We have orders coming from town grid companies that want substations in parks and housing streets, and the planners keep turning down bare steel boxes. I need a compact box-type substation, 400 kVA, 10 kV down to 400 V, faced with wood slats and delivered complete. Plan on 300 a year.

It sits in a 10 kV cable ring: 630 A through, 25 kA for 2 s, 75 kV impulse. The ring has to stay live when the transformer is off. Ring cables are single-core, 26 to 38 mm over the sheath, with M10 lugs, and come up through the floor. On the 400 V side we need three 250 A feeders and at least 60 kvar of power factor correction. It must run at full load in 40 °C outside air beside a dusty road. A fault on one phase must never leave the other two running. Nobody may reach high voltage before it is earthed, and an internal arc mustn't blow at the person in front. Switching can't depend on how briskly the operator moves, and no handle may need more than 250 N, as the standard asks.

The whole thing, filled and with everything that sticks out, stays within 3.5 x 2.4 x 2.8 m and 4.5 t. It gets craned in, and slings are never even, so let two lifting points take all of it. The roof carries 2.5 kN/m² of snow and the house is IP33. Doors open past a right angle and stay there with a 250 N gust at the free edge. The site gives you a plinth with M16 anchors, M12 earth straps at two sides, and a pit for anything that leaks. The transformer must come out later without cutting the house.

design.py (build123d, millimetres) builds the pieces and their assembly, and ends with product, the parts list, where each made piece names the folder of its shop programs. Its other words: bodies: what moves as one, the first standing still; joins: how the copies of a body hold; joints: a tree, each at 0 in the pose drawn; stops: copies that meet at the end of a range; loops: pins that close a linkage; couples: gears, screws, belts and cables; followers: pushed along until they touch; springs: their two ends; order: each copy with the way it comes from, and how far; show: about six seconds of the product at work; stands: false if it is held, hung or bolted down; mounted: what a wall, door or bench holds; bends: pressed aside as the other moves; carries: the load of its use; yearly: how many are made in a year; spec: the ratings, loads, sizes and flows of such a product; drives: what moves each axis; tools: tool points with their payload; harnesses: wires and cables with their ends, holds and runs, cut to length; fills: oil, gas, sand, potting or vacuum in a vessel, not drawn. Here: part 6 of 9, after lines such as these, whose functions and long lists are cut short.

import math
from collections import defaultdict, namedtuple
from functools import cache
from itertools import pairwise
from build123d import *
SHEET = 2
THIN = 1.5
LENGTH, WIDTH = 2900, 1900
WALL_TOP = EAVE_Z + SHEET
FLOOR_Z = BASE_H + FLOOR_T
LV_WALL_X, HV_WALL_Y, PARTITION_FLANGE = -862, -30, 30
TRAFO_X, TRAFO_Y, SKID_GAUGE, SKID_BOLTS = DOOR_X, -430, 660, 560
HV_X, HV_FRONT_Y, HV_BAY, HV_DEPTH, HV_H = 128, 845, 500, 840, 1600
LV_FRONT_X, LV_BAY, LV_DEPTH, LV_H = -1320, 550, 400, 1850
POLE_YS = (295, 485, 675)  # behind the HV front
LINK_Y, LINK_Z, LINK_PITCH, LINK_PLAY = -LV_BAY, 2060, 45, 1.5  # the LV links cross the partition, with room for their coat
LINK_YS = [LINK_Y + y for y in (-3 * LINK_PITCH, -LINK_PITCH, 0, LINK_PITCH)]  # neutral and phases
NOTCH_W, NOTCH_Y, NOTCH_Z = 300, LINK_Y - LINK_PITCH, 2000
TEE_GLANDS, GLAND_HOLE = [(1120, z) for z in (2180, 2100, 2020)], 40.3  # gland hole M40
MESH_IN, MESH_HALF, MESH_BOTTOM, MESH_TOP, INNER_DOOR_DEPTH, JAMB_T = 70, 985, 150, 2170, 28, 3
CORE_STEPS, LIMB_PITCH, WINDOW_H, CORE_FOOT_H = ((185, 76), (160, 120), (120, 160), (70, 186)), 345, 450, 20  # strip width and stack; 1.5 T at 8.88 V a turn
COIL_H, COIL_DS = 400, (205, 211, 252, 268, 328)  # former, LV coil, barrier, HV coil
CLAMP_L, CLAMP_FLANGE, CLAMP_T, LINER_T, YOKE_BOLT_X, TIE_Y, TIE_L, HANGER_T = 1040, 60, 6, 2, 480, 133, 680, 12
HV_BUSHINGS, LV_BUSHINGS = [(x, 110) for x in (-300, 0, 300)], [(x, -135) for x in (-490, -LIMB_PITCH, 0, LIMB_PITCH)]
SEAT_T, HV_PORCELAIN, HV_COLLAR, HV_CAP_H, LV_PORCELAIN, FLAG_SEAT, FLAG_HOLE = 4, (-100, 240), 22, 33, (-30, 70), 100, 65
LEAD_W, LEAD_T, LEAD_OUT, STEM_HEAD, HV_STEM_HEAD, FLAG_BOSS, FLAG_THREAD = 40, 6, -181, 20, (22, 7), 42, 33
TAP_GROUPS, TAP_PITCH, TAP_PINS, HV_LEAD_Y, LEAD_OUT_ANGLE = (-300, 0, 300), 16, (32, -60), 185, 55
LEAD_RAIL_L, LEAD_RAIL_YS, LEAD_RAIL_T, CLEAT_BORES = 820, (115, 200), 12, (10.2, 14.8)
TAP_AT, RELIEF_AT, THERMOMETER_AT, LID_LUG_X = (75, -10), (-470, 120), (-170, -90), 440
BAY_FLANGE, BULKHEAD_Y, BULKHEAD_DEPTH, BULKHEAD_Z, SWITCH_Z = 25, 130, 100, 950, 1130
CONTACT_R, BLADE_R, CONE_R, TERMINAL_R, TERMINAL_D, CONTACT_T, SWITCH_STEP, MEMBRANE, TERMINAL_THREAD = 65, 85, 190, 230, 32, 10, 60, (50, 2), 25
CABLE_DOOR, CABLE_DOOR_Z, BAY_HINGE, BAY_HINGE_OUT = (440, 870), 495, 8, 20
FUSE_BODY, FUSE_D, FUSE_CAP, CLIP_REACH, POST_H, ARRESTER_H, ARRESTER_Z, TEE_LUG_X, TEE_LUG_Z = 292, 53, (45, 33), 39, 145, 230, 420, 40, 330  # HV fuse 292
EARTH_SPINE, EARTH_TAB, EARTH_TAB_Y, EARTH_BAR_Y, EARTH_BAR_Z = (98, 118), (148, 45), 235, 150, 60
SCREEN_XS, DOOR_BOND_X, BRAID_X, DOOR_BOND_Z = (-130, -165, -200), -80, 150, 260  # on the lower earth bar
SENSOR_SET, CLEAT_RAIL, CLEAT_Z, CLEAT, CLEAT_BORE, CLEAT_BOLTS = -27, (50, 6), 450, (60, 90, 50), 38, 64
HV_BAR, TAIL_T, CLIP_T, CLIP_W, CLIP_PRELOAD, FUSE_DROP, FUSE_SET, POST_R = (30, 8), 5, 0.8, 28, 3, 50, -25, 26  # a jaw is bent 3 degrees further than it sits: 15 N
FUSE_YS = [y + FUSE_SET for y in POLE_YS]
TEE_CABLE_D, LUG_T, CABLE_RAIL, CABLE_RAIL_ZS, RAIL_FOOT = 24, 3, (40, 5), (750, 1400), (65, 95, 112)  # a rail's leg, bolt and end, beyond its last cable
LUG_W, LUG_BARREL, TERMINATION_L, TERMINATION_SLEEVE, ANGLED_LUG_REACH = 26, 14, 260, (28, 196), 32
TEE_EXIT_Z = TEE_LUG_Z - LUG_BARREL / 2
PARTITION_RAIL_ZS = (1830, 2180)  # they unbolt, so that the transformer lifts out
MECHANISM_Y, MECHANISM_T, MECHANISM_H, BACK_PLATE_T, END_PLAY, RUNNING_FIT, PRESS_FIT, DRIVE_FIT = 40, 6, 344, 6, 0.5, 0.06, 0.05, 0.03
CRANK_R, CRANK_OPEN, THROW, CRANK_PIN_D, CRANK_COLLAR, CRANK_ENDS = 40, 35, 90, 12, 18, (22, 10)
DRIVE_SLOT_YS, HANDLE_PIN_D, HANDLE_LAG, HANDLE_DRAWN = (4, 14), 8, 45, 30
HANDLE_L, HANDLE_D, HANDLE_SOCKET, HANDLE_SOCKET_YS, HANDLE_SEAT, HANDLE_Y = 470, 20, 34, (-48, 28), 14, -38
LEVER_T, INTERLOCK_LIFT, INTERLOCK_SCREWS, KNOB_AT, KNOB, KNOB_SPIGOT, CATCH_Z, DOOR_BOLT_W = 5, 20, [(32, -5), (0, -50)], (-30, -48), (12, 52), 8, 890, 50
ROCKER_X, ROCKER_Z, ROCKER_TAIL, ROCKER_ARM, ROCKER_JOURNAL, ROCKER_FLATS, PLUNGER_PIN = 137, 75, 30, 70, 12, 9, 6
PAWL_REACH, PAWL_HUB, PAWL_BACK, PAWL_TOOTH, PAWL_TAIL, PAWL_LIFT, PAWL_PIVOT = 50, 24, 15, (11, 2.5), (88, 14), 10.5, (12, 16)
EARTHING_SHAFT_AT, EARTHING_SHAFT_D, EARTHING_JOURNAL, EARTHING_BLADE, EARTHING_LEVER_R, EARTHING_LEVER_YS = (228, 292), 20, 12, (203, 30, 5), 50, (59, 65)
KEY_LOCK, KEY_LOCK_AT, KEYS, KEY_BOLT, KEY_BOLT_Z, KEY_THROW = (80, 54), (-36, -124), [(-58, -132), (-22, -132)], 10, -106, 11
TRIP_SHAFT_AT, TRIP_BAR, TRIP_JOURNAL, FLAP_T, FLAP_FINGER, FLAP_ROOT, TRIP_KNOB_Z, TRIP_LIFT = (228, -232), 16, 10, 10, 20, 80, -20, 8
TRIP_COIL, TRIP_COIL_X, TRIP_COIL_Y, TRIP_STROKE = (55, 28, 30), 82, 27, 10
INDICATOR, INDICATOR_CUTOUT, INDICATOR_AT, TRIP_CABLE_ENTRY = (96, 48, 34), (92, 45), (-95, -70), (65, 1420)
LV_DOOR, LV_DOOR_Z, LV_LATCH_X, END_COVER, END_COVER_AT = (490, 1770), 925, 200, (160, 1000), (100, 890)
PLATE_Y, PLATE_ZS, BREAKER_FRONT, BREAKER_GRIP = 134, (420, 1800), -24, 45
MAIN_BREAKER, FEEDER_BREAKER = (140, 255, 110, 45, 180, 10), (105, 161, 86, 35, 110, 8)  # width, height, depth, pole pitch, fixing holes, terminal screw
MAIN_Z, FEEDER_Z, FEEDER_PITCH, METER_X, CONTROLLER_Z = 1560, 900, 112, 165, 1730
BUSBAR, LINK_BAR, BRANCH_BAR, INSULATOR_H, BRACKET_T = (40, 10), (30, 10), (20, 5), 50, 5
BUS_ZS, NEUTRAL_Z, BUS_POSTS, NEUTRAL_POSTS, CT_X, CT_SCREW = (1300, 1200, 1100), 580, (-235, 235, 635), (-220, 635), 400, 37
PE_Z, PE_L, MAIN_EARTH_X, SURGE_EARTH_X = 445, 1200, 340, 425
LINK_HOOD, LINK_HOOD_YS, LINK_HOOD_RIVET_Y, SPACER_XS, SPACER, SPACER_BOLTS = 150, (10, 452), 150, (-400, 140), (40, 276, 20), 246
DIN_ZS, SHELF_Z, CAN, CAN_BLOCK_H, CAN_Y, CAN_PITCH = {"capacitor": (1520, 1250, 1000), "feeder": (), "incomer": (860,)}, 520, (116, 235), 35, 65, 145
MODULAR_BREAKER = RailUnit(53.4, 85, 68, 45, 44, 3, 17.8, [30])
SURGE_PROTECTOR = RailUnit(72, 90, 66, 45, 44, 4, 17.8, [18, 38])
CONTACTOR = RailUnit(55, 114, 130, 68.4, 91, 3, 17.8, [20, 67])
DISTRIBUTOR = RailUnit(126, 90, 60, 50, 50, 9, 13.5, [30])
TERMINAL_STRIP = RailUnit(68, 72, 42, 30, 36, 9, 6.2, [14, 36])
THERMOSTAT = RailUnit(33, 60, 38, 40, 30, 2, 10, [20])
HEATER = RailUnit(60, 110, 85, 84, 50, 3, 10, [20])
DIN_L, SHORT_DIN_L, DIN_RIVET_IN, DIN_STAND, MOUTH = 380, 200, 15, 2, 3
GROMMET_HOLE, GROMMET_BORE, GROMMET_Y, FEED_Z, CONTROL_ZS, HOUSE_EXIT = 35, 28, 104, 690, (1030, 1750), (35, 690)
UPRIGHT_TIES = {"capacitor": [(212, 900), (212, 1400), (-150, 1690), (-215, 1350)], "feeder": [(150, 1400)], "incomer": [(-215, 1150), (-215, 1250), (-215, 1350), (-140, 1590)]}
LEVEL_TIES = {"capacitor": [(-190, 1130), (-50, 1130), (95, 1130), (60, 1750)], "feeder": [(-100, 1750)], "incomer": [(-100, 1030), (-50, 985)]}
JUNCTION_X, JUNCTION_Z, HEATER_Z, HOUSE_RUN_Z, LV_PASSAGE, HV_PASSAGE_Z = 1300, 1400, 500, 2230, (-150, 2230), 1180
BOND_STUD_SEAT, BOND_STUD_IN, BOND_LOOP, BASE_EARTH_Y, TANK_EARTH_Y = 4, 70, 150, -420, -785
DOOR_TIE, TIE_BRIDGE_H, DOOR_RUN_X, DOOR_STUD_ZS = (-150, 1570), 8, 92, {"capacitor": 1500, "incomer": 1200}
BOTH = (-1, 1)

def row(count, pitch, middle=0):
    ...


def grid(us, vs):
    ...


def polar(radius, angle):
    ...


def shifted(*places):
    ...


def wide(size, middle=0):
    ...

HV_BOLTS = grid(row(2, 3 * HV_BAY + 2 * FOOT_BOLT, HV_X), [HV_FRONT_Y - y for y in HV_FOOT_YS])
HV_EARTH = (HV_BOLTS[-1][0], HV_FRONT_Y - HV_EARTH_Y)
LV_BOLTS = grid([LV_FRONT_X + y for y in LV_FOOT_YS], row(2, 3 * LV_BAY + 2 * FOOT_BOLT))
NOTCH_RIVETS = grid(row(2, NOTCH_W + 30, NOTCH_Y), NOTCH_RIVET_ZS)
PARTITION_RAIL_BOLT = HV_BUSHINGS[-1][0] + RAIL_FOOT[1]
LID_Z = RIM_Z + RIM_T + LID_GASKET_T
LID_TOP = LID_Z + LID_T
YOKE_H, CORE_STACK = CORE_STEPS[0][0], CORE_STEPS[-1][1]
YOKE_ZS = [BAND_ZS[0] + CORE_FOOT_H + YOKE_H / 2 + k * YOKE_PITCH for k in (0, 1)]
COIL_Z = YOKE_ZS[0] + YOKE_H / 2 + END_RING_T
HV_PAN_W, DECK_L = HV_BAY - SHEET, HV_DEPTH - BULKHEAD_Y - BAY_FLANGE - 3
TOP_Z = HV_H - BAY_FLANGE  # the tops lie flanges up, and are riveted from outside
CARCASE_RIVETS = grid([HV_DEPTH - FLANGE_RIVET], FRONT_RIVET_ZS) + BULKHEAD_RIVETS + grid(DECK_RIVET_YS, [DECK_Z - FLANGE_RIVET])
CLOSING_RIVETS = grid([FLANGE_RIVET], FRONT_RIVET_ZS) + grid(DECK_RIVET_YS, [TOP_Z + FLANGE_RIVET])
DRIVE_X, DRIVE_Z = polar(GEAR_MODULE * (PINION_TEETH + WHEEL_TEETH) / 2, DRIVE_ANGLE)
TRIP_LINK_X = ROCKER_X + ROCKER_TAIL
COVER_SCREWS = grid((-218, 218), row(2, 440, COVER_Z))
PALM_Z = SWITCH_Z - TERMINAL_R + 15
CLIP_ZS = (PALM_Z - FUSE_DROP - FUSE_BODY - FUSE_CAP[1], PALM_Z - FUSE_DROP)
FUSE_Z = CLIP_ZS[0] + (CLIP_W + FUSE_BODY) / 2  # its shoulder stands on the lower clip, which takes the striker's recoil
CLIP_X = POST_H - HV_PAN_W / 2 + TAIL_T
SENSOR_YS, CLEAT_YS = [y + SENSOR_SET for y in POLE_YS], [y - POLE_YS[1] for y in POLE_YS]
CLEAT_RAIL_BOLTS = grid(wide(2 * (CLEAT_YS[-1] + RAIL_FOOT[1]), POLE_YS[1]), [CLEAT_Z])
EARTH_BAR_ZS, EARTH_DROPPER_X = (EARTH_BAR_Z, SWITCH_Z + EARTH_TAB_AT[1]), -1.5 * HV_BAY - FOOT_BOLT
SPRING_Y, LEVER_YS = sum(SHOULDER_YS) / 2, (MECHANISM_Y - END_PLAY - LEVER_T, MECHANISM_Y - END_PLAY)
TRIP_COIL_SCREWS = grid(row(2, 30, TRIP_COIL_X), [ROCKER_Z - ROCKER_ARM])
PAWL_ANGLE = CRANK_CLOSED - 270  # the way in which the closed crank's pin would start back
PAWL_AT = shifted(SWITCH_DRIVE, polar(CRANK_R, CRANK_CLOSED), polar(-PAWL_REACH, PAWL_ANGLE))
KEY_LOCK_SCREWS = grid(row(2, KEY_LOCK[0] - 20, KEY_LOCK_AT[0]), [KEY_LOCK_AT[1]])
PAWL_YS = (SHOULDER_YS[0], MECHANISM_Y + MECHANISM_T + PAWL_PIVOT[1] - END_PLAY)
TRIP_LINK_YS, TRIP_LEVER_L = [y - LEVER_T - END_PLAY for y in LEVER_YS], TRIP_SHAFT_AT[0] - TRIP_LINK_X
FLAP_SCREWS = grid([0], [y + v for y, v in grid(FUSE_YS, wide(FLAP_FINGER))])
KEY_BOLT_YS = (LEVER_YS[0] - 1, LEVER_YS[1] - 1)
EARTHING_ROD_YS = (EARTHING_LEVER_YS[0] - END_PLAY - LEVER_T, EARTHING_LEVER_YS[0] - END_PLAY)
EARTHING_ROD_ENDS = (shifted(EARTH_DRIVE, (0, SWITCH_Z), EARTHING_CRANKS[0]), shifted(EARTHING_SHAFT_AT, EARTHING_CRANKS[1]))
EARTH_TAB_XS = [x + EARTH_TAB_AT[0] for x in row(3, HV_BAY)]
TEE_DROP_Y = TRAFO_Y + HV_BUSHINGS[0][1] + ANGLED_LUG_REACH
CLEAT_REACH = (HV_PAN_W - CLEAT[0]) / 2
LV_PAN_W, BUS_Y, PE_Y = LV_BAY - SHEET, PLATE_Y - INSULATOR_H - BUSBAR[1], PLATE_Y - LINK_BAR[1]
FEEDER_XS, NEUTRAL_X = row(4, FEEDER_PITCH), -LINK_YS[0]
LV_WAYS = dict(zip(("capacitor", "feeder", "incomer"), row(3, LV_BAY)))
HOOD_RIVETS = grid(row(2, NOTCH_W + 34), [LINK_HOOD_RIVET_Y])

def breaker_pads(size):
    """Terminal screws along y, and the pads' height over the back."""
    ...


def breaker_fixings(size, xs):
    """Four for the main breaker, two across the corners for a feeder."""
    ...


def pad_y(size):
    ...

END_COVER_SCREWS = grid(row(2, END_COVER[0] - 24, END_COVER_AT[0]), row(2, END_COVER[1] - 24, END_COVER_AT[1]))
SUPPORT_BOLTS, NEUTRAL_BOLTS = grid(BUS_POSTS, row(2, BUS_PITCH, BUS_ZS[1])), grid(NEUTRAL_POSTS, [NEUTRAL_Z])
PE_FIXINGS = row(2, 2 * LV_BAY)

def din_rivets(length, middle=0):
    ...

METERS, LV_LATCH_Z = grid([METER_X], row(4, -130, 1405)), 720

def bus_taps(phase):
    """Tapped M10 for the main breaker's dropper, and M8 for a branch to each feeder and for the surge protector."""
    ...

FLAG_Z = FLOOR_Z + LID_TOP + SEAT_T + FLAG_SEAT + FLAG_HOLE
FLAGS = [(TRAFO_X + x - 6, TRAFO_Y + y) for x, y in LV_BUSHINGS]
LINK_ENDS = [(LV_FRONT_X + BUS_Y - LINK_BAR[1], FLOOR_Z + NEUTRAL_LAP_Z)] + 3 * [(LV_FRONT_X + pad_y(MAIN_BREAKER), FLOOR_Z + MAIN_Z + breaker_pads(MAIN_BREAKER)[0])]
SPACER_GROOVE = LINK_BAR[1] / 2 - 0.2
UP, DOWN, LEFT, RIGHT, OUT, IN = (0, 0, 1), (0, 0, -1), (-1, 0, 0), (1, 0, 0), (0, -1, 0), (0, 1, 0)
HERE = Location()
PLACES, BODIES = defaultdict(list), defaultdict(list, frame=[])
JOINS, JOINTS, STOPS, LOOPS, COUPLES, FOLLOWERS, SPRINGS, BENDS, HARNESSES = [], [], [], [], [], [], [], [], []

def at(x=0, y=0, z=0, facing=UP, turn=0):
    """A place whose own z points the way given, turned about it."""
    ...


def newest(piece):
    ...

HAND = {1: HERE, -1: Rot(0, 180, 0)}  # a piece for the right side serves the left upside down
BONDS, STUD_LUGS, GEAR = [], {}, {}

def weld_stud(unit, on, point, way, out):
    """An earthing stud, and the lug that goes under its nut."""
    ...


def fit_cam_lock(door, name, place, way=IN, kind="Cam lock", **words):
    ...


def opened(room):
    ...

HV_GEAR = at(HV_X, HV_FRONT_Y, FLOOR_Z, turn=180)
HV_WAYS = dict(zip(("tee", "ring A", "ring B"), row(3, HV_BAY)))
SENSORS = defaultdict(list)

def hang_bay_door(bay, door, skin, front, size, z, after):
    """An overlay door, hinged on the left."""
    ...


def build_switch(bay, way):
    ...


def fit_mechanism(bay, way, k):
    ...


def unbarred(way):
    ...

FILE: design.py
def fit_trip_rocker(front):
    rocker = front.aside("trip finger", at(ROCKER_X, 0, ROCKER_Z), "trip rocker")
    rocker.put("Trip finger", HERE, IN, weld=rocker.put("Rocker shaft"))
    front.fit(rocker, IN, 100)
    front.moved(body=rocker.body).put("Trip rocker", at(ROCKER_X, 0, ROCKER_Z), OUT)
    front.moved(body=rocker.body).screws("Screw M6x12", [(ROCKER_X, LEVER_YS[0], ROCKER_Z)], OUT)
    axis, y = at(z=ROCKER_Z - ROCKER_ARM), sum(LEVER_YS) / 2
    front.step([front.copy("Trip coil", axis), front.copy("Trip plunger", axis, "trip coil")], OUT, 60)
    front.screws("Screw M6x12", [(x, MECHANISM_Y + MECHANISM_T, z) for x, z in TRIP_COIL_SCREWS], IN)
    front.joint("trip coil", "slide", (TRIP_COIL_X + 10, TRIP_COIL_Y, ROCKER_Z - ROCKER_ARM), RIGHT, (0, TRIP_STROKE))
    front.joint(rocker.body, "hinge", (ROCKER_X, MECHANISM_Y + MECHANISM_T / 2, ROCKER_Z), OUT)
    LOOPS.append({"between": [rocker.body, "trip coil"], "type": "slot", "at": front.point(ROCKER_X, y, ROCKER_Z - ROCKER_ARM), "axis": front.way(IN), "along": UP})


def fit_crank_pawl(front):
    (x, z), inside = PAWL_AT, MECHANISM_Y + MECHANISM_T
    pawl = front.moved(body="crank pawl").put("Crank pawl", at(x, 0, z) * Rot(0, -PAWL_ANGLE - PAWL_LIFT, 0), IN, 100)
    front.screws("Pawl screw", [(x, inside, z)], IN, 100)
    front.screws("Nut M10", [(x, MECHANISM_Y, z)], OUT)
    front.joint("crank pawl", "hinge", (x, sum(PAWL_YS) / 2, z), IN, (-1, PAWL_LIFT + 1))
    FOLLOWERS.append({"joint": "crank pawl", "between": [pawl, newest("Opening lever"), newest("Crank pin")], "toward": 1})


def fit_key_interlock(front):
    case, bolt = front.copy("Key interlock"), front.copy("Key bolt", body="key interlock")
    front.step([case, bolt], OUT, 60)
    front.screws("Screw M6x12", [(x, MECHANISM_Y + MECHANISM_T, z) for x, z in KEY_LOCK_SCREWS], IN)
    front.joint("key interlock", "slide", (KEY_LOCK_AT[0] + 30, sum(KEY_BOLT_YS) / 2, KEY_BOLT_Z), RIGHT, (0, KEY_THROW), after=unbarred("tee"), holds_by=[case, bolt])


def fit_earthing_switch(bay):
    x, z = EARTHING_SHAFT_AT
    switch = bay.aside("lower earthing switch", at(x, 0, z), "lower earthing switch")
    shaft = switch.put("Earthing shaft")
    for y in FUSE_YS:
        switch.put("Earthing blade", at(0, y), IN, HV_DEPTH, weld=shaft)
    switch.put("Lower earthing lever", HERE, OUT, 80, weld=shaft)
    bay.fit(switch, OUT, HV_DEPTH + 50)
    bay.joint(switch.body, "hinge", (x, THIN / 2, z), IN)


def fit_earthing_rod(bay):
    (x1, z1), (x0, z0), y = *EARTHING_ROD_ENDS, sum(EARTHING_ROD_YS) / 2
    bay.moved(body="earthing rod").put("Earthing rod", at(x0, 0, z0) * Rot(0, math.degrees(math.atan2(x1 - x0, z1 - z0)), 0), OUT, 100)
    for body, (x, z) in zip(("tee earth switch", "lower earthing switch"), EARTHING_ROD_ENDS):
        bay.moved(body=body).screws("Shoulder screw", [(x, EARTHING_LEVER_YS[0], z)], OUT, 80)
    bay.moved(body="tee earth switch").joint("earthing rod", "hinge", (x1, y, z1), IN)
    LOOPS.append({"between": ["earthing rod", "lower earthing switch"], "at": bay.point(x0, y, z0), "axis": bay.way(IN)})


def fit_striker_flap(bay):
    fixed, (x, z) = bay.moved(at(z=SWITCH_Z)), TRIP_SHAFT_AT
    flap = fixed.aside("striker flap", at(x, 0, z), "striker flap")
    shaft = flap.put("Trip shaft")
    flap.put("Trip lever", HERE, OUT, weld=shaft)
    flap.put("Striker flap", HERE, DOWN)
    flap.screws("Screw M5x16", [(u, y, -TRIP_BAR / 2 - FLAP_T) for u, y in FLAP_SCREWS], DOWN)
    fixed.fit(flap, [(0, -6, 0), (0, 0, -100), (0, -HV_DEPTH - 50, 0)])
    fixed.joint(flap.body, "hinge", (x, THIN / 2, z), IN)


def fit_trip_link(bay):
    fixed, low, y = bay.moved(at(z=SWITCH_Z)), TRIP_SHAFT_AT[1], sum(TRIP_LINK_YS) / 2
    link = fixed.moved(at(TRIP_LINK_X), "trip link")
    strip = link.put("Trip link", HERE, OUT)
    link.screws("Slide knob", [(0, TRIP_LINK_YS[0], TRIP_KNOB_Z)], OUT, weld=strip)
    for body, z in (("trip rocker", ROCKER_Z), ("striker flap", low)):
        fixed.moved(body=body).screws("Small shoulder screw", [(TRIP_LINK_X, LEVER_YS[0], z)], OUT)
    fixed.moved(body="trip rocker").joint("trip link", "hinge", (TRIP_LINK_X, y, ROCKER_Z), IN)
    LOOPS.append({"between": ["trip link", "striker flap"], "at": fixed.point(TRIP_LINK_X, y, low), "axis": fixed.way(IN)})


def close_hv_bay(bay, way, front):
    door = bay.aside(f"{way} cable door", body=f"{way} cable door")
    skin = door.put("Cable door", at(0, -INNER_DOOR_DEPTH, CABLE_DOOR_Z))
    catch = door.put("Door catch", at(DRIVE_X, 0, CATCH_Z), IN, weld=skin)
    FOLLOWERS.append({"joint": f"{way} blocker", "between": [BODIES[f"{way} blocker"][0], catch], "toward": 1})
    BONDS.append((door.body, earth_bar_lug(bay, DOOR_BOND_X), weld_stud(door, skin, (DOOR_BOND_X - 40, SHEET - INNER_DOOR_DEPTH, DOOR_BOND_Z), IN, UP), (0, 0, 1.5 * BOND_LOOP)))
    door.put("Door window", at(0, SHEET - INNER_DOOR_DEPTH, CABLE_DOOR_Z + 230, IN), IN, glue=skin)
    bay.fit(door, [(0, 0, -INTERLOCK_LIFT), (0, -120, 0)])
    hang_bay_door(bay, door, skin, front, CABLE_DOOR, CABLE_DOOR_Z, {**opened("HV"), **unbarred(way)})
    bay.put("Tee mechanism cover" if way == "tee" else "Mechanism cover", at(z=SWITCH_Z), OUT)
    bay.screws("Cover screw", [(x, -THIN, z) for x, z in COVER_SCREWS], OUT)


def fit_handle(bay):
    """One handle serves the six shafts."""
    shaft, y = bay.moved(at(DRIVE_X, 0, SWITCH_Z - DRIVE_Z) * Rot(0, THROW - 180, 0), "tee earth switch"), DRIVE_SLOT_YS[1] - HANDLE_PIN_D / 2
    handle = shaft.aside("switch handle", body="switch handle")
    socket = handle.put("Handle socket")
    handle.screws("Handle bar", [(HANDLE_SEAT, HANDLE_Y, 0)], RIGHT, weld=socket)
    pin, = handle.screws("Handle pin", [(1 - HANDLE_SOCKET / 2, y, 0)], RIGHT, press=socket)
    shaft.fit(handle, OUT, 60)
    shaft.joint(handle.body, "slide", (0, HANDLE_SOCKET_YS[1] - 10, 0), OUT, (0, HANDLE_DRAWN), [(pin, "Operating shaft-1")], comes_out=True, after=opened("HV"))


def reach_in(*moves):
    """The way out of a bay whose front is not yet on."""
    return [*moves, (0, -HV_DEPTH, 0)]


def fit_fuses(bay):
    wall = -HV_PAN_W / 2
    for y in POLE_YS[::-1]:
        pole = bay.moved(at(0, y))
        pole.put("Fuse head", at(z=PALM_Z), DOWN)
        pole.put("Bolt M10x25", at(0, -CONTACT_T / 2, PALM_Z, OUT), reach_in((0, -40, 0), (100, 0, 0)))
        pole.put("Nut M10", at(0, CONTACT_T / 2 + TAIL_T, PALM_Z, IN), reach_in((0, 20, 0), (100, 0, 0)))
    bay.screws("Cable gland", [(wall - SHEET, y, TEE_EXIT_Z) for y in FUSE_YS], LEFT)
    bay.screws("Gland nut", [(wall, y, TEE_EXIT_Z) for y in FUSE_YS], RIGHT)
    for k, y in enumerate(FUSE_YS, 1):
        pole = bay.moved(at(0, y))
        SENSORS["tee"] += pole.screws("HV post insulator", [(wall, 0, CLIP_ZS[0])], RIGHT)
        pole.screws("Surge arrester", [(wall, 0, ARRESTER_Z)], RIGHT)
        pole.screws("Bolt M10x16", [(wall - SHEET, 0, z) for z in (CLIP_ZS[0], ARRESTER_Z)], LEFT)
        pole.put("Fuse tail", at(wall), RIGHT)
        pole.screws("Bolt M10x20", [(wall + ARRESTER_H + TAIL_T, 0, ARRESTER_Z)], RIGHT)
        lug = pole.moved(at(TEE_LUG_X, 0, TEE_LUG_Z))
        lug.put("Straight termination", at(facing=LEFT, turn=90), DOWN)
        BENDS.append([lug.put("Earthing clip", at(z=-LUG_T), DOWN), f"Earthing blade-{k}"])
        lug.put("Nut M10", at(z=-LUG_T - CLIP_T, facing=DOWN), RIGHT)
        lug.put("Bolt M10x20", at(z=TAIL_T), reach_in((0, 0, 30), (60, 0, 0)))
        clips = pole.put("Fuse clip", [at(CLIP_X, 0, z) for z in CLIP_ZS], RIGHT, 120)
        pole.screws("Bolt M10x16", [(CLIP_X + CLIP_T, 0, z) for z in CLIP_ZS], RIGHT, 120)
        pole.screws("Nut M10", [(CLIP_X - TAIL_T, 0, CLIP_ZS[1])], LEFT)
        pole.put("HV fuse", at(CLIP_X + CLIP_REACH, 0, FUSE_Z), RIGHT, 100, clamp=clips)


def fit_ring_cable_ends(gear):
    wall = -HV_PAN_W / 2
    for way in ("ring A", "ring B"):
        bay = gear.moved(at(HV_WAYS[way], 0, PALM_Z))
        SENSORS[way] = bay.put("HV post insulator", [at(wall, y, 0, RIGHT) for y in SENSOR_YS], DOWN, 100)
        bay.screws("Bolt M10x16", [(wall - SHEET, y, 0) for y in SENSOR_YS], LEFT)
        bay.screws("Bolt M10x25", [(wall + POST_H + CONTACT_T, y, 0) for y in SENSOR_YS], RIGHT)
    sheet = gear.moved(at(HV_BAY / 2))
    for turn in (0, 180):  # back to back on the sheet between the two bays
        rail = sheet.aside(f"cleats {turn}", at(0, POLE_YS[1], CLEAT_Z, turn=turn) * at(-SHEET / 2))
        rail.put("Cleat rail")
        rail.screws("Cable cleat", [(-CLEAT_REACH, y, 0) for y in CLEAT_YS], LEFT)
        sheet.fit(rail, OUT, HV_DEPTH)
    for piece, side in (("Bolt M10x25", -1), ("Nut M10", 1)):
        sheet.screws(piece, [(side * (SHEET / 2 + CLEAT_RAIL[1]), y, z) for y, z in CLEAT_RAIL_BOLTS], (side, 0, 0))


def fit_hv_earth_bars(gear):
    t = HV_BAR[1]
    gear.put("Lower HV earth bar", at(0, EARTH_BAR_Y, EARTH_BAR_Z), LEFT, 3.2 * HV_BAY)
    gear.put("Upper HV earth bar", at(0, EARTH_BAR_Y, EARTH_BAR_ZS[1]), LEFT, 3 * HV_BAY)
    gear.screws("Bolt M10x20", [(x, EARTH_BAR_Y + t, EARTH_BAR_ZS[1]) for x in EARTH_TAB_XS], IN, 30)
    gear.put("HV earth dropper", at(EARTH_DROPPER_X), IN)
    gear.screws("Bolt M10x16", [(EARTH_DROPPER_X, EARTH_BAR_Y, z) for z in EARTH_BAR_ZS], OUT)


def rivet_hv_bays(gear, places, *pans):
    """Each pan takes two rivets a side."""
    for side, end, inner in zip(BOTH, ("HV tee end sheet-1", "HV ring end sheet-1"), ("HV inner sheet-1", "HV inner sheet-2")):
        outer, middle = ([f"{pan}-{bay}" for pan, _ in grid(pans, BOTH)] for bay in (2 + side, 2))
        gear.rivets("Rivet", [(side * (3 * HV_BAY + SHEET) / 2, y, z) for y, z in places], (side, 0, 0), end, outer)
        gear.rivets("Long rivet", [(side * (HV_PAN_W / 2 - THIN), y, z) for y, z in places], (-side, 0, 0), middle, inner, outer)


def fit_hv_switchgear(station):
    gear, edges = station.aside("HV switchgear", HV_GEAR), row(4, HV_BAY)
    sheets = [gear.put("HV tee end sheet", at(edges[0])), *gear.put("HV inner sheet", [at(x) for x in edges[1:3]])]
    bays = {way: gear.moved(at(x)) for way, x in HV_WAYS.items()}
    for way, bay in bays.items():
        bay.put("HV bulkhead", at(0, BULKHEAD_Y + THIN, SWITCH_Z, turn=180), OUT, 200)
        bay.fit(build_switch(bay, way), IN, HV_DEPTH)
    gear.put("HV busbar", [at(0, y, SWITCH_Z + TERMINAL_R) for y in POLE_YS], [(0, 0, 20), (3 * HV_BAY, 0, 0)])
    gear.put("HV ring end sheet", at(edges[3]), RIGHT)
    gear.screws("Bolt M10x25", [(x, y, SWITCH_Z + TERMINAL_R + HV_BAR[1]) for x, y in grid(HV_WAYS.values(), POLE_YS)], UP)
    gear.put("HV bay back", [at(x, HV_DEPTH, turn=180) for x in HV_WAYS.values()], IN)
    rivet_hv_bays(gear, CARCASE_RIVETS, "HV bay back", "HV bulkhead", "HV deck")
    fit_hv_earth_bars(gear)
    gear.screws("Wire grommet", [(edges[0] - SHEET / 2, *TRIP_CABLE_ENTRY)], LEFT, snap=sheets[0])
    fit_ring_cable_ends(gear)
    fit_striker_flap(bays["tee"])
    fit_fuses(bays["tee"])
    fit_earthing_switch(bays["tee"])
    for k, (way, bay) in enumerate(bays.items(), 1):
        fit_mechanism(bay, way, k)
    fit_trip_link(bays["tee"])
    for k, (way, bay) in enumerate(bays.items()):
        wire_indicator(bay, way, k, sheets[k])
    harness("Tee earthing", wire_tee_earths, bays["tee"])
    gear.put("HV bay top", [at(x, 0, TOP_Z) * HAND[-1] * at(facing=IN) for x in HV_WAYS.values()], UP, 120)
    fronts = gear.put("HV bay front", [at(x) for x in HV_WAYS.values()], OUT)
    rivet_hv_bays(gear, CLOSING_RIVETS, "HV bay front", "HV bay top")
    for (way, bay), front in zip(bays.items(), fronts):
        close_hv_bay(bay, way, front)
    fit_handle(bays["tee"])
    station.fit(gear, [(0, 0, 50), (0, HV_DEPTH + 200, 0)])
    station.screws("Bolt M10x20", [(x, y, FLOOR_Z + SHEET) for x, y in HV_BOLTS], UP)
    station.screws("Bolt M10x30", [(*HV_EARTH, FLOOR_Z + SHEET + HV_BAR[1])], UP)


def fit_tee_cables(station):
    """Flexible screened leads, bent to 150 or more and terminated once they are threaded; their screens are earthed at the switchgear."""
    bay, (low, high) = station.moved(HV_GEAR * at(HV_WAYS["tee"])), PARTITION_RAIL_ZS
    station.put("Partition rail", [at(TRAFO_X, HV_WALL_Y, z, turn=90) for z in PARTITION_RAIL_ZS], OUT)
    station.screws("Bolt M6x8", [(x, HV_WALL_Y + SHEET, z) for x, z in grid(wide(2 * PARTITION_RAIL_BOLT, TRAFO_X), PARTITION_RAIL_ZS)], IN)
    stems = [station.moved(at(TRAFO_X + u, TRAFO_Y + v, FLOOR_Z + LID_TOP + SEAT_T + HV_PORCELAIN[1] + HV_CAP_H)) for u, v in HV_BUSHINGS]
    for stem in stems:
        stem.put("Angled termination", HERE, [(0, 0, 30), (0, -100, 0)])
        stem.put("Nut M12", at(z=LUG_T), [(0, 0, 30), (0, -100, 0)])
    glands = station.screws("Cable gland", [(x, HV_WALL_Y, z) for x, z in TEE_GLANDS], OUT)
    station.screws("Gland nut", [(x, HV_WALL_Y + SHEET, z) for x, z in TEE_GLANDS], IN)
    for k, (y, (x, z), stem, gland) in enumerate(zip(FUSE_YS, TEE_GLANDS, stems, glands), 1):
        name, lane, drop = f"Tee cable L{k}", HV_FRONT_Y - y, stem.point(0, ANGLED_LUG_REACH, TERMINATION_L)
        over = [{"tie": "Partition rail-2", "at": [TRAFO_X + u, TEE_DROP_Y, high], "along": LEFT} for u, _ in HV_BUSHINGS[:0:-1]] if k == 1 else [[drop[0] + z - low, TEE_DROP_Y, z]]
        route = [{"on": f"Straight termination-{k}", "by": "screw", "at": bay.point(TEE_LUG_X - TERMINATION_L, y, TEE_EXIT_Z), "out": RIGHT, "fitted_in_place": True},
                 {"by": f"Cable gland-{k}", "at": bay.point(-HV_BAY / 2 - 12, y, TEE_EXIT_Z), "along": RIGHT},
                 *({"tie": f"Cable rail-{n}", "at": [x, lane, level], "along": UP} for n, level in enumerate(CABLE_RAIL_ZS, 1)),
                 [x, lane, z - 250], {"by": gland, "at": [x, HV_WALL_Y - 11, z], "along": OUT},
                 [x - 230, TEE_DROP_Y, z], *over, {"tie": "Partition rail-1", "at": [*drop[:2], low], "along": DOWN},
                 {"on": f"Angled termination-{k}", "by": "screw", "at": drop, "out": UP, "fitted_in_place": True}]
        core = {"kind": "1x35 12 kV screened EPR cable", "d": TEE_CABLE_D, "from": f"{name} end 1", "to": f"{name} end 2", "cores": [[f"HV L{k}", "1", "1", "black", 23]]}
        loom(station, name, [(route, FREE)], cables=[core])


LV_BOARD = at(LV_FRONT_X, 0, FLOOR_Z, turn=-90)
PHASES = "L1 L2 L3"


def fit_breakers(board, kind, size, xs, z):
    for x in xs:
        place = at(x, BREAKER_FRONT + size[2], z, OUT)
        board.step([board.copy(f"{kind} breaker", place), board.copy(f"{kind} breaker pads", place)], OUT, 150)
    board.screws("Screw M5x50", [(x, BREAKER_FRONT + size[2] - BREAKER_GRIP, z + v) for x, v in breaker_fixings(size, xs)], OUT, 130)


def fit_busbars(board):
    board.screws("Busbar support", [(x, PLATE_Y, BUS_ZS[1]) for x in BUS_POSTS], OUT)
    board.screws("Busbar insulator", [(x, PLATE_Y, z) for x, z in NEUTRAL_BOLTS], OUT)
    board.screws("Bolt M10x16", [(x, PLATE_Y + SHEET, z) for x, z in SUPPORT_BOLTS + NEUTRAL_BOLTS], IN)
    for k, z in enumerate(BUS_ZS, 1):
        board.put("Current transformer", at(CT_X, BUS_Y + BUSBAR[1] / 2, z, RIGHT, 180), OUT, 200)
        board.put(f"Busbar L{k}", at(0, BUS_Y, z), RIGHT, 2 * LV_BAY)
    board.screws("Screw M5x16", [(CT_X + CT_SCREW, BUS_Y - 16, z) for z in BUS_ZS], OUT, 120)
    board.put("Neutral bar", at(0, BUS_Y, NEUTRAL_Z), RIGHT, 2 * LV_BAY)
    board.screws("Bolt M10x25", [(x, BUS_Y, z) for x, z in grid(BUS_POSTS, BUS_ZS) + NEUTRAL_BOLTS], OUT)
    board.put("Earth bar", at(0, PE_Y, PE_Z), RIGHT, 3 * LV_BAY)
    board.screws("Bolt M10x16", [(x, PLATE_Y + SHEET, PE_Z) for x in PE_FIXINGS], IN)
    board.put("Earth link", at(FEEDER_XS[0], BUS_Y, NEUTRAL_Z), OUT, 150)
    board.screws("Bolt M10x20", [(FEEDER_XS[0], y - LINK_BAR[1], z) for y, z in ((BUS_Y, NEUTRAL_Z), (PE_Y, PE_Z))], OUT)


def fit_branches(board):
    for k, z in enumerate(BUS_ZS):
        for piece, taps, size, level, t, bolt, terminal_screw in (
            ("Dropper", bus_taps(k)[0], MAIN_BREAKER, MAIN_Z - breaker_pads(MAIN_BREAKER)[0], LINK_BAR[1], "Bolt M10x20", "Bolt M10x20"),
            ("Branch", bus_taps(k)[1][:-1], FEEDER_BREAKER, FEEDER_Z + breaker_pads(FEEDER_BREAKER)[0], BRANCH_BAR[1], "Bolt M8x16", "Socket screw M8x16"),
        ):
            board.put(f"{piece} L{k + 1}", [at(x, BUS_Y, z) for x, _ in taps], OUT, 150)
            board.screws(bolt, [(x, BUS_Y - t, z) for x, _ in taps], OUT, 100)
            board.screws(terminal_screw, [(x, pad_y(size) - t, level) for x, _ in taps], OUT, 100)
    board.put("Neutral dropper", at(NEUTRAL_X, BUS_Y - LINK_BAR[1], NEUTRAL_Z, LEFT), OUT, 150)
    board.screws("Bolt M10x20", [(NEUTRAL_X, BUS_Y - LINK_BAR[1], NEUTRAL_Z)], OUT, 100)


class Device:
    """A unit on a rail, with rows of terminals above and below."""

    def __init__(self, wall, rail, piece, size, x, z, way):
        self.unit, self.size = wall.moved(at(x, -DIN_STAND, z, OUT)), size
        self.name = self.unit.put(piece, HERE, way, snap=rail)

    def side(self, side, ways, tier):
        ways += " -" * (self.size.ways - len(ways.split()))
        return self.unit.terminals(self.name, ways, (0, side * (self.size.h / 2 - MOUTH), self.size.tiers[tier]), (0, side, 0), self.size.pitch)

    def top(self, ways=PHASES, tier=-1):
        return self.side(1, ways, tier)

    def bottom(self, ways=PHASES, tier=-1):
        return self.side(-1, ways, tier)


def fit_rail(wall, plate, z, *devices, length=DIN_L, way=UP):
    """A rail on a wall whose face is y = 0; each device is its tag, piece, size and place."""
    rail = wall.put("DIN rail" if length == DIN_L else "Short DIN rail", at(0, 0, z, OUT), OUT)
    wall.rivets("Short rivet", [(x, -1, z) for x in din_rivets(length)], OUT, rail, plate)
    GEAR.update({tag: Device(wall, rail, piece, size, x, z, way) for tag, piece, size, x in devices})


def fit_control_gear(board):
    capacitor, _, incomer = (board.moved(at(x, PLATE_Y)) for x in LV_WAYS.values())
    (top, middle, low), steps = DIN_ZS["capacitor"], list(enumerate(row(3, CAN_PITCH), 1))
    fit_rail(capacitor, "Capacitor plate-1", top, ("XD", "Distribution block", DISTRIBUTOR, 0), ("X2", "Terminal strip", TERMINAL_STRIP, -105))
    fit_rail(capacitor, "Capacitor plate-1", middle, *((f"Q{k}", "Capacitor breaker", MODULAR_BREAKER, x) for k, x in steps))
    fit_rail(capacitor, "Capacitor plate-1", low, *((f"K{k}", "Contactor", CONTACTOR, x) for k, x in steps))
    fit_rail(incomer, "Incomer plate-1", *DIN_ZS["incomer"], ("F1", "Surge protector", SURGE_PROTECTOR, -150), ("Q4", "Control breaker", MODULAR_BREAKER, -60), ("X1", "Terminal strip", TERMINAL_STRIP, 50))
    capacitor.put("Capacitor", [at(x, CAN_Y - PLATE_Y, SHELF_Z) for _, x in steps], [(0, 0, 30), (0, -200, 0)])
    capacitor.screws("Nut M12", [(x, CAN_Y - PLATE_Y, SHELF_Z - 3) for _, x in steps], DOWN)
    for k, z in ((1, FEED_Z), (1, CONTROL_ZS[1]), (2, CONTROL_ZS[0])):
        board.screws("Wire grommet", [(row(2, LV_BAY)[k - 1] + SHEET / 2, GROMMET_Y, z)], RIGHT, 15, snap=f"LV inner sheet-{k}")
    incomer.screws("Wire grommet", [(HOUSE_EXIT[0], 0, HOUSE_EXIT[1])], OUT, snap="Incomer plate-1")


def fit_lv_board(station):
    board, edges = station.aside("LV board", LV_BOARD), row(4, LV_BAY)
    sheets = [board.put("LV end sheet", at(edges[0], LV_DEPTH, turn=180)), *board.put("LV inner sheet", [at(x) for x in edges[1:3]])]
    plates = [board.put(f"{way.title()} plate", at(x, PLATE_Y), OUT, 200, weld=sheets[k:k + 2]) for k, (way, x) in enumerate(LV_WAYS.items())]
    for piece, x, z, plate in zip(("Capacitor shelf", "Feeder bracket", "Main bracket"), LV_WAYS.values(), (SHELF_Z, FEEDER_Z, MAIN_Z), plates):
        board.put(piece, at(x, 0, z), OUT, weld=plate)
    sheets.append(board.put("LV entry sheet", at(edges[3]), RIGHT, weld=plates[2]))
    for k, (way, x) in enumerate(LV_WAYS.items()):
        board.put("LV incomer top" if way == "incomer" else "LV bay top", at(x, 0, LV_H, IN), weld=sheets[k:k + 2])
        board.put("LV bay front", at(x), OUT, weld=sheets[k:k + 2])
    fit_busbars(board)  # the welded frame has been coated by now
    board.put("LV end cover", at(edges[3] + SHEET / 2), RIGHT)
    board.screws("Cover screw", [(edges[3] + SHEET / 2 + THIN, y, z) for y, z in END_COVER_SCREWS], RIGHT)
    fit_breakers(board, "Main", MAIN_BREAKER, [LV_BAY], MAIN_Z)
    fit_breakers(board, "Bank", FEEDER_BREAKER, FEEDER_XS[:1], FEEDER_Z)
    fit_breakers(board, "Feeder", FEEDER_BREAKER, FEEDER_XS[1:], FEEDER_Z)
    fit_control_gear(board)
    fit_branches(board)
    harness("Capacitor wiring", wire_capacitors, board)
    harness("Control supply", wire_control_supply, board)
    station.fit(board, [(0, 0, 50), (15, 50, 0), (0, 0, WALL_TOP)])
    station.screws("Bolt M10x20", [(x, y, FLOOR_Z + SHEET) for x, y in LV_BOLTS], UP)


def fit_lv_bay_doors(station):
    for k, (way, x) in enumerate(LV_WAYS.items(), 1):
        bay, name = station.moved(LV_BOARD * at(x)), f"{way} door"
        door = bay.aside(name, at(0, -INNER_DOOR_DEPTH), name)
        skin = door.put(name.capitalize())
        if way != "feeder":
            STUD_LUGS[way] = weld_stud(door, skin, (DOOR_RUN_X, SHEET, DOOR_STUD_ZS[way]), IN, UP)
            door.put("Tie bridge", at(DOOR_TIE[0], SHEET, DOOR_TIE[1]), IN, weld=skin)
        if way == "incomer":
            door.screws("Panel meter", [(u, 0, z) for u, z in METERS], OUT, 70, snap=skin)
        if way == "capacitor":
            door.screws("Capacitor controller", [(0, 0, CONTROLLER_Z)], OUT, 90, snap=skin)
        fit_cam_lock(door, f"{way} latch", at(LV_LATCH_X, 0, LV_LATCH_Z, OUT))
        bay.fit(door, [(-12, 0, 0), (0, -250, 0)])
        hang_bay_door(bay, door, skin, f"LV bay front-{k}", LV_DOOR, LV_DOOR_Z, {**opened("LV"), f"{way} latch": 90})


def fit_links(station):
    lower = station.put("Lower link barrier", at(LV_WALL_X), RIGHT)
    for phase, y, (x0, y0), (x1, z1) in zip(("N", "L1", "L2", "L3"), LINK_YS, FLAGS, LINK_ENDS):
        station.put(f"Link {phase}", at(LV_WALL_X, y, LINK_Z), UP, 1000)
        station.put("Bolt M10x25", at(x0 - LINK_BAR[1], y0, FLAG_Z, LEFT), [(-70, 0, 0), (0, -450, 0)])
        station.screws("Bolt M10x20", [(x1 - LINK_BAR[1], y, z1)], LEFT, 25)
    upper = station.put("Upper link barrier", at(LV_WALL_X))
    station.rivets("Long rivet", [(LV_WALL_X + 3, y, z) for y, z in NOTCH_RIVETS], RIGHT, [upper if z > LINK_Z else lower for _, z in NOTCH_RIVETS], "LV partition-1")
    for x in SPACER_XS:
        spacer, reach = station.moved(at(x, NOTCH_Y, LINK_Z - LINK_BAR[1] / 2)), LINK_BAR[1] / 2 - SPACER_GROOVE
        for side, piece in zip(BOTH, ("Link spacer", "Link spacer cap")):
            spacer.put(piece, at(z=side * reach) * HAND[-side], [(0, 0, side * 30), (0, -WIDTH / 2, 0)])
        spacer.screws("Flange bolt M8x40", [(0, y, reach + SPACER[2]) for y in row(2, SPACER_BOLTS)], UP, 50)
    top = station.moved(LV_BOARD * at(-NOTCH_Y, 0, LV_H))
    top.put("Link hood", HERE, [(0, 0, LINK_Z - FLOOR_Z - LV_H + 5), (-400, 0, 0), (0, -35, 0), (0, 0, 400)])
    top.rivets("Rivet", [(u, y, THIN) for u, y in HOOD_RIVETS], UP, "Link hood-1", "LV incomer top-1")


JUNCTIONS = {"transformer": at(JUNCTION_X, HV_WALL_Y), "HV": at(JUNCTION_X, HV_WALL_Y + SHEET, turn=180)}
LAMPS = {
    "LV": (at(-1170, SHEET - WIDTH / 2, HOUSE_RUN_Z - 110, IN), "Front corner wall-1"),
    "transformer": (at(-350, HV_WALL_Y, HOUSE_RUN_Z, OUT), "HV partition-1"),
    "HV": (at(600, HV_WALL_Y + SHEET, HOUSE_RUN_Z, IN), "HV cable partition-1"),
}

def fit_house_gear(station):
    (warm, cold), sheet = (station.moved(place) for place in JUNCTIONS.values()), "HV cable partition-1"
    fit_rail(warm, sheet, JUNCTION_Z, ("X3", "Terminal strip", TERMINAL_STRIP, 0), ("B1", "Fan thermostat", THERMOSTAT, -80), length=SHORT_DIN_L, way=[(0, 0, 150), (-500, 0, 0), (0, 0, WIDTH / 2)])
    fit_rail(cold, sheet, HEATER_Z, ("X4", "Terminal strip", TERMINAL_STRIP, 50), ("E1", "Room heater", HEATER, -65), length=SHORT_DIN_L, way=[(0, 0, 150), (500, 0, 0), (0, 0, WIDTH / 2)])
    warm.screws("Wire grommet", [(0, 0, HV_PASSAGE_Z)], OUT, snap=sheet)
    station.screws("Wire grommet", [(LV_WALL_X, *LV_PASSAGE)], RIGHT, snap="LV partition-1")


def fit_lamps(station):
    for place, wall in LAMPS.values():
        station.moved(place).put("Room lamp", magnet=wall)


# Wiring. A route lists ends, holds and the points that the fitter leads it through.

COLOURS = {"L1": "brown", "L2": "black", "L3": "grey", "N": "blue", "PE": "green-yellow", "S1": "yellow", "S2": "white"}
FREE_LENGTHS = {  # from each end or hold to the next, where the wires aren't dressed
    "Tee cable L1": [40, 455, 655, 1275, 745, 301, 525, 57],
    "Tee cable L2": [40, 455, 655, 1010, 1200, 57],
    "Tee cable L3": [40, 455, 655, 765, 840, 57],
    "Earthing braid": [295],
    "Controller cable": [300, 720, 645, 410, 390],
    "Meter loom": [540, 95, 95, 95, 120, 120, 120, 120],
    "Controller loom": [675, 130, 100, 205],
    "Coil loom": [95, 100, 100],
    "House feed": [895, 455, 455, 395],
    "Lamp link": [300, 455, 685],
    "Junction feed": [330, 505, 505, 210, 405, 275],
    "Thermostat cable": [240],
    "Fan cable": [455],
    "HV room feed": [695, 325],
    "Heater cable": [300],
    "HV lamp cable": [380, 605, 605, 210, 330],
    "Bond of the tee cable door": [520],
    "Bond of the ring A cable door": [520],
    "Bond of the ring B cable door": [520],
    "Bond of the left mesh door": [385],
    "Bond of the right mesh door": [380],
    "Bond of the transformer right door": [325],
    "Bond of the transformer left door": [325],
    "Bond of the LV right door": [330],
    "Bond of the LV left door": [330],
    "Bond of the HV right door": [330],
    "Bond of the HV left door": [330],
}


def last_copy(steps):
    return next(name for step in steps[::-1] for name in step.get("put", ()))


def loom(unit, name, routes, wires=(), cables=(), after=None):
    """routes: (list, words); wires: (net, end, pin, end, pin, mm2, amps). It is laid after the unit's last step, or the copy named."""
    ends, holds, runs, lengths = {}, {}, [], iter(FREE_LENGTHS.get(name, ()))

    def label(node):
        known, word = (holds, "hold") if "along" in node else (ends, "end")
        key = next((key for key, other in known.items() if other is node), f"{name} {word} {len(known) + 1}")
        known[key] = node
        return key
    for route, words in routes:
        via = []
        for node in route[:-1]:
            via += [label(node), 0 if "dressed" in words else next(lengths, 0)] if isinstance(node, dict) else [node]
        runs.append({"via": via + [label(route[-1])], **words})
    wires = [[net, f"{label(a)}.{p if 'pins' in a else 1}", f"{label(b)}.{q if 'pins' in b else 1}", f"{mm2} mm2 flex {COLOURS.get(p, 'red')}", amps] for net, a, p, b, q, mm2, amps in wires]
    HARNESSES.append({"name": name, "after": after or last_copy(unit.steps), "ends": ends, "holds": holds, "runs": runs, "wires": wires, "cables": list(cables)})


def harness(name, lay, unit):
    """What one function lays is cut, terminated and fitted as one set."""
    first = len(HARNESSES)
    lay(unit)
    parts = HARNESSES[first:]
    places = {word: {key: node for part in parts for key, node in part[word].items()} for word in ("ends", "holds")}
    lists = {word: [entry for part in parts for entry in part.get(word, ())] for word in ("runs", "wires", "cables")}
    HARNESSES[first:] = [{"name": name, "after": parts[-1]["after"], **places, **lists}]


DRESSED, FREE, SLEEVED = {"dressed": True}, {}, {"cover": "sleeve"}


def net(circuit, pin):
    return pin if pin in ("N", "PE") else f"{circuit} {pin}"


def wire(unit, name, circuit, pins, mm2, amps, *route, words=DRESSED):
    """Single wires between like pins of two ends."""
    loom(unit, name, [(route, words)], [(net(circuit, pin), route[0], pin, route[-1], pin, mm2, amps * (pin != "PE")) for pin in pins.split()])


def cable(unit, name, mm2, amps, *route):
    cores = [[net("control", pin), pin, pin, COLOURS.get(pin, "red"), amps * (pin != "PE")] for pin in route[0]["pins"]]
    loom(unit, name, [(route, FREE)], cables=[{"kind": f"{len(cores)}x{mm2} cable", "from": f"{name} end 1", "to": f"{name} end 2", "cores": cores}])


def bolted_lug(unit, d, point, way, out, length=16, path=None):
    bolt = unit.put(f"Bolt M{d}x{length}", at(*(Vector(point) + Vector(way) * LUG_T), way), path or way, 80 if way == UP else 25)
    return unit.lug(bolt, d, point, out, way)


def tie(board, way, k, along, d):
    """A cable tie round a bundle of diameter d and a bridge of a bay's plate."""
    x, z = (UPRIGHT_TIES if along[2] else LEVEL_TIES)[way][k]
    return {"tie": f"{way.title()} plate-1", "at": board.point(LV_WAYS[way] + x, PLATE_Y - d / 2, z), "along": board.way(along)}


def wire_coils(active):
    """Each HV stem takes the start of its own coil and the finish of the one before: the delta."""
    limbs, routes, wires, taps = row(3, LIMB_PITCH), [], [], "7 5 3 2 4 6"
    top, middle, bottom = COIL_Z + COIL_H - 20, COIL_Z + COIL_H / 2, COIL_Z + 20
    high, low = YOKE_ZS[1] + (YOKE_H + LEAD_RAIL_T) / 2, YOKE_ZS[0] + YOKE_H / 2 - CLAMP_T + 3
    reach, papered = HV_LEAD_Y / math.tan(math.radians(LEAD_OUT_ANGLE)), {**DRESSED, "cover": "brown sleeve"}

    def end(on, by, point, out):
        return {"on": on, "by": by, "at": active.point(*point), "out": active.way(out), "fitted_in_place": True}

    def lead_out(k, side, z):
        u, v = polar(1, LEAD_OUT_ANGLE)
        return (limbs[k] + side * u * COIL_DS[4] / 2, v * COIL_DS[4] / 2, z), (side * u, v, 0)

    def led(*corners):
        return [active.point(x, HV_LEAD_Y, z) for x, z in corners]

    def tied(x):
        return {"tie": "Lead rail-1", "at": active.point(x, HV_LEAD_Y, low), "along": active.way(RIGHT)}

    def cleated(x):
        return {"by": "Lead cleat-1", "at": active.point(x, HV_LEAD_Y, high), "along": active.way(DOWN)}

    for k, ((x, y), group) in enumerate(zip(HV_BUSHINGS, TAP_GROUPS)):
        before, coil, phase = (k - 1) % 3, f"HV coil-{k + 1}", f"L{k + 1}"
        foot, left, right = LID_TOP + SEAT_T + HV_PORCELAIN[0] - HV_STEM_HEAD[1], limbs[k] - reach, limbs[before] + reach
        stem, fork = end(f"HV stem-{k + 1}", "solder", (x, y + 8, foot - 4), IN), {"at": active.point(left, HV_LEAD_Y, top + 50), "along": active.way(DOWN)}
        start, finish = end(coil, "lead", *lead_out(k, -1, top)), end(f"HV coil-{before + 1}", "lead", *lead_out(before, 1, bottom))
        under = led((left, bottom)) if k else [*led((left, low)), *map(tied, TAP_GROUPS), *led((right, low))]
        routes += [[stem, *led((x, foot - 4)), cleated(x), *led((x, high - 45), (left, top + 100)), fork],
                   [fork, *led((left, top)), start], [fork, *under, *led((right, bottom)), finish]]
        wires += [(f"HV {phase}", stem, phase, other, phase, 6, 13.3) for other in (start, finish)]
        x, z, right = TAP_AT[0] + group, LID_Z + TAP_PINS[1], limbs[k] + reach
        pins, tails = active.terminals("Tap switch-1", taps, (x, TAP_AT[1] + TAP_PINS[0], z), IN, TAP_PITCH), active.terminals(coil, taps, *lead_out(k, 1, middle), 8, UP, "lead")
        routes.append([pins, *led((x, z)), cleated(x), *led((x, high - 45), (right, top), (right, middle)), tails])
        wires += [(f"{phase} tap {tap}", pins, tap, tails, tap, 6, 13.3 * (tap in "23")) for tap in taps.split()]
    x, face, crown = -LIMB_PITCH / 4, -CORE_STEPS[0][1] / 2, YOKE_ZS[1] + YOKE_H / 2  # the core is earthed at this one point
    core, clamp = end("Yoke-2", "weld", (x, face, crown - 5), OUT), end("Yoke clamp-3", "weld", (x, -TIE_Y, crown), UP)
    routes.append([core, active.point(x, face - 30, crown - 5), active.point(x, face - 45, crown + 30), active.point(x, -TIE_Y, crown + 30), clamp])
    loom(active, "Coil leads", [(route, papered) for route in routes], wires + [("PE", core, "PE", clamp, "PE", 6, 0)])


def earth_bar_lug(bay, x):
    return bolted_lug(bay, 10, (x, EARTH_BAR_Y, EARTH_BAR_Z), OUT, UP)


def wire_tee_earths(bay):
    x, lane, (shaft, level) = TEE_LUG_X - TERMINATION_L + 12, 4 - HV_PAN_W / 2, EARTHING_SHAFT_AT
    for k, (y, tap) in enumerate(zip(FUSE_YS, SCREEN_XS), 1):
        tail = {"on": f"Straight termination-{k}", "by": "lead", "at": bay.point(x, y, TEE_EXIT_Z - TERMINATION_SLEEVE[0] / 2), "out": DOWN}
        z = 250 - 25 * k
        clips = [bay.clip("HV tee end sheet-1", (lane, v - 70, z), OUT) for v in FUSE_YS[k - 1::-1]]
        wire(bay, f"Screen L{k}", "earth", "PE", 16, 0, tail, bay.point(x, y, z + 55), bay.point(lane, y, z), *clips,
             bay.point(lane, EARTH_BAR_Y - 5, z), bay.point(tap, EARTH_BAR_Y - 5, z), earth_bar_lug(bay, tap))
    root = {"on": "Earthing shaft-1", "by": "weld", "at": bay.point(shaft, 110, level - EARTHING_SHAFT_D / 2), "out": DOWN}
    wire(bay, "Earthing braid", "earth", "PE", 16, 0, root, bay.point(BRAID_X - 30, 110, 200), earth_bar_lug(bay, BRAID_X), words=FREE)


def wire_indicator(bay, way, k, sheet):
    """From the foot of each capacitive post along the side sheet, and up behind the front."""
    ys, height, side, rungs = (FUSE_YS, CLIP_ZS[0], 1, (700, 820)) if way == "tee" else (SENSOR_YS, PALM_Z, -1, ())
    wall, lane, level, (x, z) = -HV_PAN_W / 2, 3 - HV_PAN_W / 2, height + side * 90, shifted(INDICATOR_AT, (-INDICATOR[0] / 2, SWITCH_Z))
    lamps = bay.terminals(f"Live-line indicator-{k + 1}", PHASES + " PE", (x, 18, z), LEFT, 5, UP)
    taps = [bay.terminals(post, pins, (wall + 8, y, height + side * POST_R), (0, 0, side), 4, IN, "lead") for post, y, pins in zip(SENSORS[way], ys, ("L1 PE", "L2", "L3"))]
    clips = [bay.clip(sheet, (lane, y - 70, level), OUT) for y in ys]
    routes = [[tap, bay.point(wall + 8, y, level), clip] for tap, clip, y in zip(taps, clips, ys)] + [list(pair) for pair in pairwise(clips[::-1])]
    routes.append([clips[0], bay.clip(sheet, (lane, 90, level), OUT), bay.point(lane, 60, level), *(bay.clip(sheet, (lane, 60, v), UP) for v in rungs), bay.point(lane, 60, 860),
                   bay.point(wall + 14, 18, 915), bay.point(wall + 14, 18, z), lamps])
    loom(bay, f"Indicator loom of {way}", [(route, DRESSED) for route in routes], [(net(f"{way} sense", pin), tap, pin, lamps, pin, 0.75, 0) for tap in taps for pin in tap["pins"]])


def wire_trip_coil(station):
    bay, (y, z), wall = station.moved(HV_GEAR * at(HV_WAYS["tee"])), TRIP_CABLE_ENTRY, -(HV_BAY + SHEET) / 2
    top, behind, later = SWITCH_Z + ROCKER_Z - ROCKER_ARM + TRIP_COIL[2] / 2, HV_WALL_Y + SHEET + 4, {"after": last_copy(station.steps)}
    coil, strip = bay.terminals("Trip coil-1", "N TRIP", (TRIP_COIL_X - 15, 18, top), UP, 6), {**GEAR["X4"].bottom("- N - TRIP", 0), **later}
    x, low = bay.point(wall - 70, 0, 0)[0], HEATER_Z - 180
    route = [coil, bay.point(TRIP_COIL_X - 15, 18, top + 40), bay.point(-30, 18, top + 40), bay.point(-30, MECHANISM_Y - 4, top + 90), bay.clip("Mechanism frame-1", (-30, MECHANISM_Y - 4, top + 140), UP),
             bay.point(-30, MECHANISM_Y - 4, z), bay.point(wall + 80, y, z), bay.point(wall - 45, y, z), bay.point(wall - 45, y + 60, z), bay.point(wall - 4, y + 130, z),
             *(bay.clip("HV tee end sheet-1", (wall - 4, v, z), IN) for v in (250, 500, 750)), bay.point(wall - 4, 800, z), station.point(x, behind, FLOOR_Z + z),
             *({**station.clip("HV cable partition-1", (x, behind, v), DOWN), **later} for v in (1400, 1100, 800, 500)),
             station.point(x, behind, low), {**station.clip("HV cable partition-1", (x + 120, behind, low), RIGHT), **later}, station.point(*strip["at"][:2], low), strip]
    loom(station, "Trip loom", [(route, {"cover": "grey sleeve", **DRESSED})], [(net("control", pin), coil, pin, strip, pin, 1.5, 1) for pin in coil["pins"]], after="Wire grommet-3")
